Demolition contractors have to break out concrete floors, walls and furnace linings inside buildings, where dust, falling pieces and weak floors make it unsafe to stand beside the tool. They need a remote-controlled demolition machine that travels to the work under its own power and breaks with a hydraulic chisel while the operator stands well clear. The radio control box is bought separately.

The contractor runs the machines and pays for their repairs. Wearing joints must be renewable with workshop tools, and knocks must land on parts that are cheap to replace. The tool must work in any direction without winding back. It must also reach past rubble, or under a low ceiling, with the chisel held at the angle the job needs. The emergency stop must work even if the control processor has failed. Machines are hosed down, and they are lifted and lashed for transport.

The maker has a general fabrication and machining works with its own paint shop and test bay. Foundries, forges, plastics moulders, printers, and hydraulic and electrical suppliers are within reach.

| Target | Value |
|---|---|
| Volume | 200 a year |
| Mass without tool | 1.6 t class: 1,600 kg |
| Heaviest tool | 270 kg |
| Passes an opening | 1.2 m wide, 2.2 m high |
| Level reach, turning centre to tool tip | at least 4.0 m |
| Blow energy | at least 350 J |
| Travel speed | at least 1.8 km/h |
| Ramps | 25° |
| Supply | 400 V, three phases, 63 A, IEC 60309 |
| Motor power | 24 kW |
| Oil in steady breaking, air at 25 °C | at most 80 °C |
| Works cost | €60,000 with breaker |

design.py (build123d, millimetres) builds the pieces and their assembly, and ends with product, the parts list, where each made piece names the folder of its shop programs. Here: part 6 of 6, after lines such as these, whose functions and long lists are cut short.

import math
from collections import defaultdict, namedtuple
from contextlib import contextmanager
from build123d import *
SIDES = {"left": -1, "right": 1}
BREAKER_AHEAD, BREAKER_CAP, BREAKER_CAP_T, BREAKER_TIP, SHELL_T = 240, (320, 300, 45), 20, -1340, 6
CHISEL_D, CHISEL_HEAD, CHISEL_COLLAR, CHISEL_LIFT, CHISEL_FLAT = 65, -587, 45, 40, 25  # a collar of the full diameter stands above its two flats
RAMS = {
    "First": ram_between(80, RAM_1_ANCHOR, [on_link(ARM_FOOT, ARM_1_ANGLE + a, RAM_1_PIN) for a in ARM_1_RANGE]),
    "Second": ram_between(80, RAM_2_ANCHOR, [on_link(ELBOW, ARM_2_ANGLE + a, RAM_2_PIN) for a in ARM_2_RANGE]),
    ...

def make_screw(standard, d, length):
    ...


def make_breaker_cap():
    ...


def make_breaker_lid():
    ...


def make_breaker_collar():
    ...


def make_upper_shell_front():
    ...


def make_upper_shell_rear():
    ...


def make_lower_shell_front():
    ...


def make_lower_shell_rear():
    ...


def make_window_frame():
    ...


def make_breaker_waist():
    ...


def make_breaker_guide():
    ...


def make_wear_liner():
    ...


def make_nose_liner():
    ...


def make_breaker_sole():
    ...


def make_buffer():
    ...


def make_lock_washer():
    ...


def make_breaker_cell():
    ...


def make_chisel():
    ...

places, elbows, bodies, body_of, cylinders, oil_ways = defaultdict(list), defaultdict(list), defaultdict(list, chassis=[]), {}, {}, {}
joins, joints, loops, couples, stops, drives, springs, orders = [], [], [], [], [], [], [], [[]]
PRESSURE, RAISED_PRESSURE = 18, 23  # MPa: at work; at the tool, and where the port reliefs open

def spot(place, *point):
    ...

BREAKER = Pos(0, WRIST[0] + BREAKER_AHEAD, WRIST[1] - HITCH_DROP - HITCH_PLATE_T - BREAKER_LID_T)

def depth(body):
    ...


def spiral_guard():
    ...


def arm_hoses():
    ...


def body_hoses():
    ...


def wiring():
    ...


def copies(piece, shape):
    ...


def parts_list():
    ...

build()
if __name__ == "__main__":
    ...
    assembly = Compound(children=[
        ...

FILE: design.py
        *copies("Breaker sole", make_breaker_sole()),  # Breaker sole
        *copies("Lower shell front", make_lower_shell_front()),  # Lower shell front
        *copies("Lower shell rear", make_lower_shell_rear()),  # Lower shell rear
        *copies("Breaker waist", make_breaker_waist()),  # Breaker waist
        *copies("Upper shell front", make_upper_shell_front()),  # Upper shell front
        *copies("Upper shell rear", make_upper_shell_rear()),  # Upper shell rear
        *copies("Window frame", make_window_frame()),  # Window frame
        *copies("Breaker cap", make_breaker_cap()),  # Breaker cap
        *copies("Breaker guide", make_breaker_guide()),  # Breaker guide
        *copies("Breaker lid", make_breaker_lid()),  # Breaker lid
        *copies("Wear liner", make_wear_liner()),  # Wear liner
        *copies("Nose liner", make_nose_liner()),  # Nose liner
        *copies("Breaker collar", make_breaker_collar()),  # Breaker collar
        *copies("Buffer", make_buffer()),  # Buffer
        *copies("Breaker cell", make_breaker_cell()),  # Breaker cell
        *copies("Chisel", make_chisel()),  # Chisel
        *copies("Lock washer", make_lock_washer()),  # Lock washer
        *copies("Bolt M16x50", make_screw("ISO4017", 16, 50)),  # Bolt M16x50
    ])
    product = {
        "name": "Remote-controlled demolition robot",
        "yearly": 200,
        "pieces": parts_list(),
        "bodies": dict(bodies),
        "joins": joins,
        "joints": sorted(joints, key=lambda joint: depth(joint["moves"])),
        "loops": loops,
        "couples": couples,
        "stops": stops,
        "drives": drives,
        "springs": springs,
        "tools": [{"on": "Chisel-1", "at": spot(BREAKER, 0, 0, BREAKER_TIP), "payload_kg": 80}],  # the heaviest tool, 270 kg, less the breaker's 190
        # 400 V, 3 phases, 63 A: inlet > mains lead 4G10 > circuit breaker, the main switch > contactor > soft starter > motor lead with thermistor pair > motor (45 A).
        # Earth: the cores of both leads end on the cabinet's stud; two straps bridge its rubber mounts to the frame.
        # 24 V, 13 A: power supply, fed between breaker and contactor > controller board. 5 V, 0.1 A: the board's regulator.
        # Branch fuses on the board: logic 1 A, warning lamp 1 A, work lamps 3 A, fan 7 A; ahead of the safety relay's 8 A contacts, valves 6.3 A and motor control 2 A; behind them, selector and slip ring 2.5 A.
        # Board outputs: valve supply and the starter's run command, both switched in the plus; contactor coil, fan, work lamps, warning lamp, and the selector block's four solenoids, by way of the union's slip ring.
        # Board inputs: pressure sensor, oil sensor, thermistors, the safety relay's state, the starter's fault signal. CAN: radio receiver and valve block, with a TVS array at each plug.
        # Stop: the button and the receiver's stop relay each have a lead to the safety relay, and lie in series in both of its channels; the receiver's start contact resets it, through the contactor's mirror contact.
        # One of its contacts (plug MOTOR STOP) is the only feed of both the contactor coil and the run command, so the starter cuts the motor even past a welded contactor, which then bars the reset.
        # The other (plug VALVE STOP) is the only feed of valve block and selector: the processor can't hold either on. Oil pressure releases the brakes.
        # The starter's overload and phase-order contact lies in series with the coil. The motor's blower is fed in its terminal box.
        # Oil, 18 MPa, 69 l/min: tank > pump > valve block > cylinders, motors and breaker > cooler > filter > tank.
        # Each lead or loom is one line for all its cores, and splices and hose fittings are left out
        "cables": [*arm_hoses(), *body_hoses(), *wiring(), spiral_guard()],
        "order": orders[0],
        "show": [
            {"move": {"slew": 25, "arm 1": -40, "arm 2": 25, "arm 3": 2, "tool tilt": 13, "pump shaft": 720}, "seconds": 2},
            *[{"move": {"chisel": lift}, "seconds": 0.15} for lift in (CHISEL_LIFT, 0) * 3],
            {"move": {"slew": -20, "arm 1": -10, "arm 2": 20, "arm 3": 15, "tool tilt": 65, "pump shaft": 1440}, "seconds": 2},
            *[{"move": {"chisel": lift}, "seconds": 0.15} for lift in (CHISEL_LIFT, 0) * 2],
            {"move": {"slew": 0, "arm 1": 0, "arm 2": 0, "arm 3": 0, "tool tilt": 0, "pump shaft": 2160}, "seconds": 1.5},
            {"move": {**{f"{hand} {end} outrigger": 55 for hand in SIDES for end in ("front", "rear")}, "left track": -120, "right track": -120}, "seconds": 2.2},
        ],
        "spec": {"grams": 1790000,  # 1,600 kg, and the breaker's 190
                 "flows": [{"of": "hydraulic oil", "bar": 10 * RAISED_PRESSURE, "in": mouth, "out": room, "bore": 6} for mouth, room in oil_ways["arm 2"]],  # alike in all cylinders
                 "volts": 400, "watts": 24000, "loads": [{"in": f"{kind} barrel-1", "bar": 10 * RAISED_PRESSURE} for kind in RAMS]},
    }
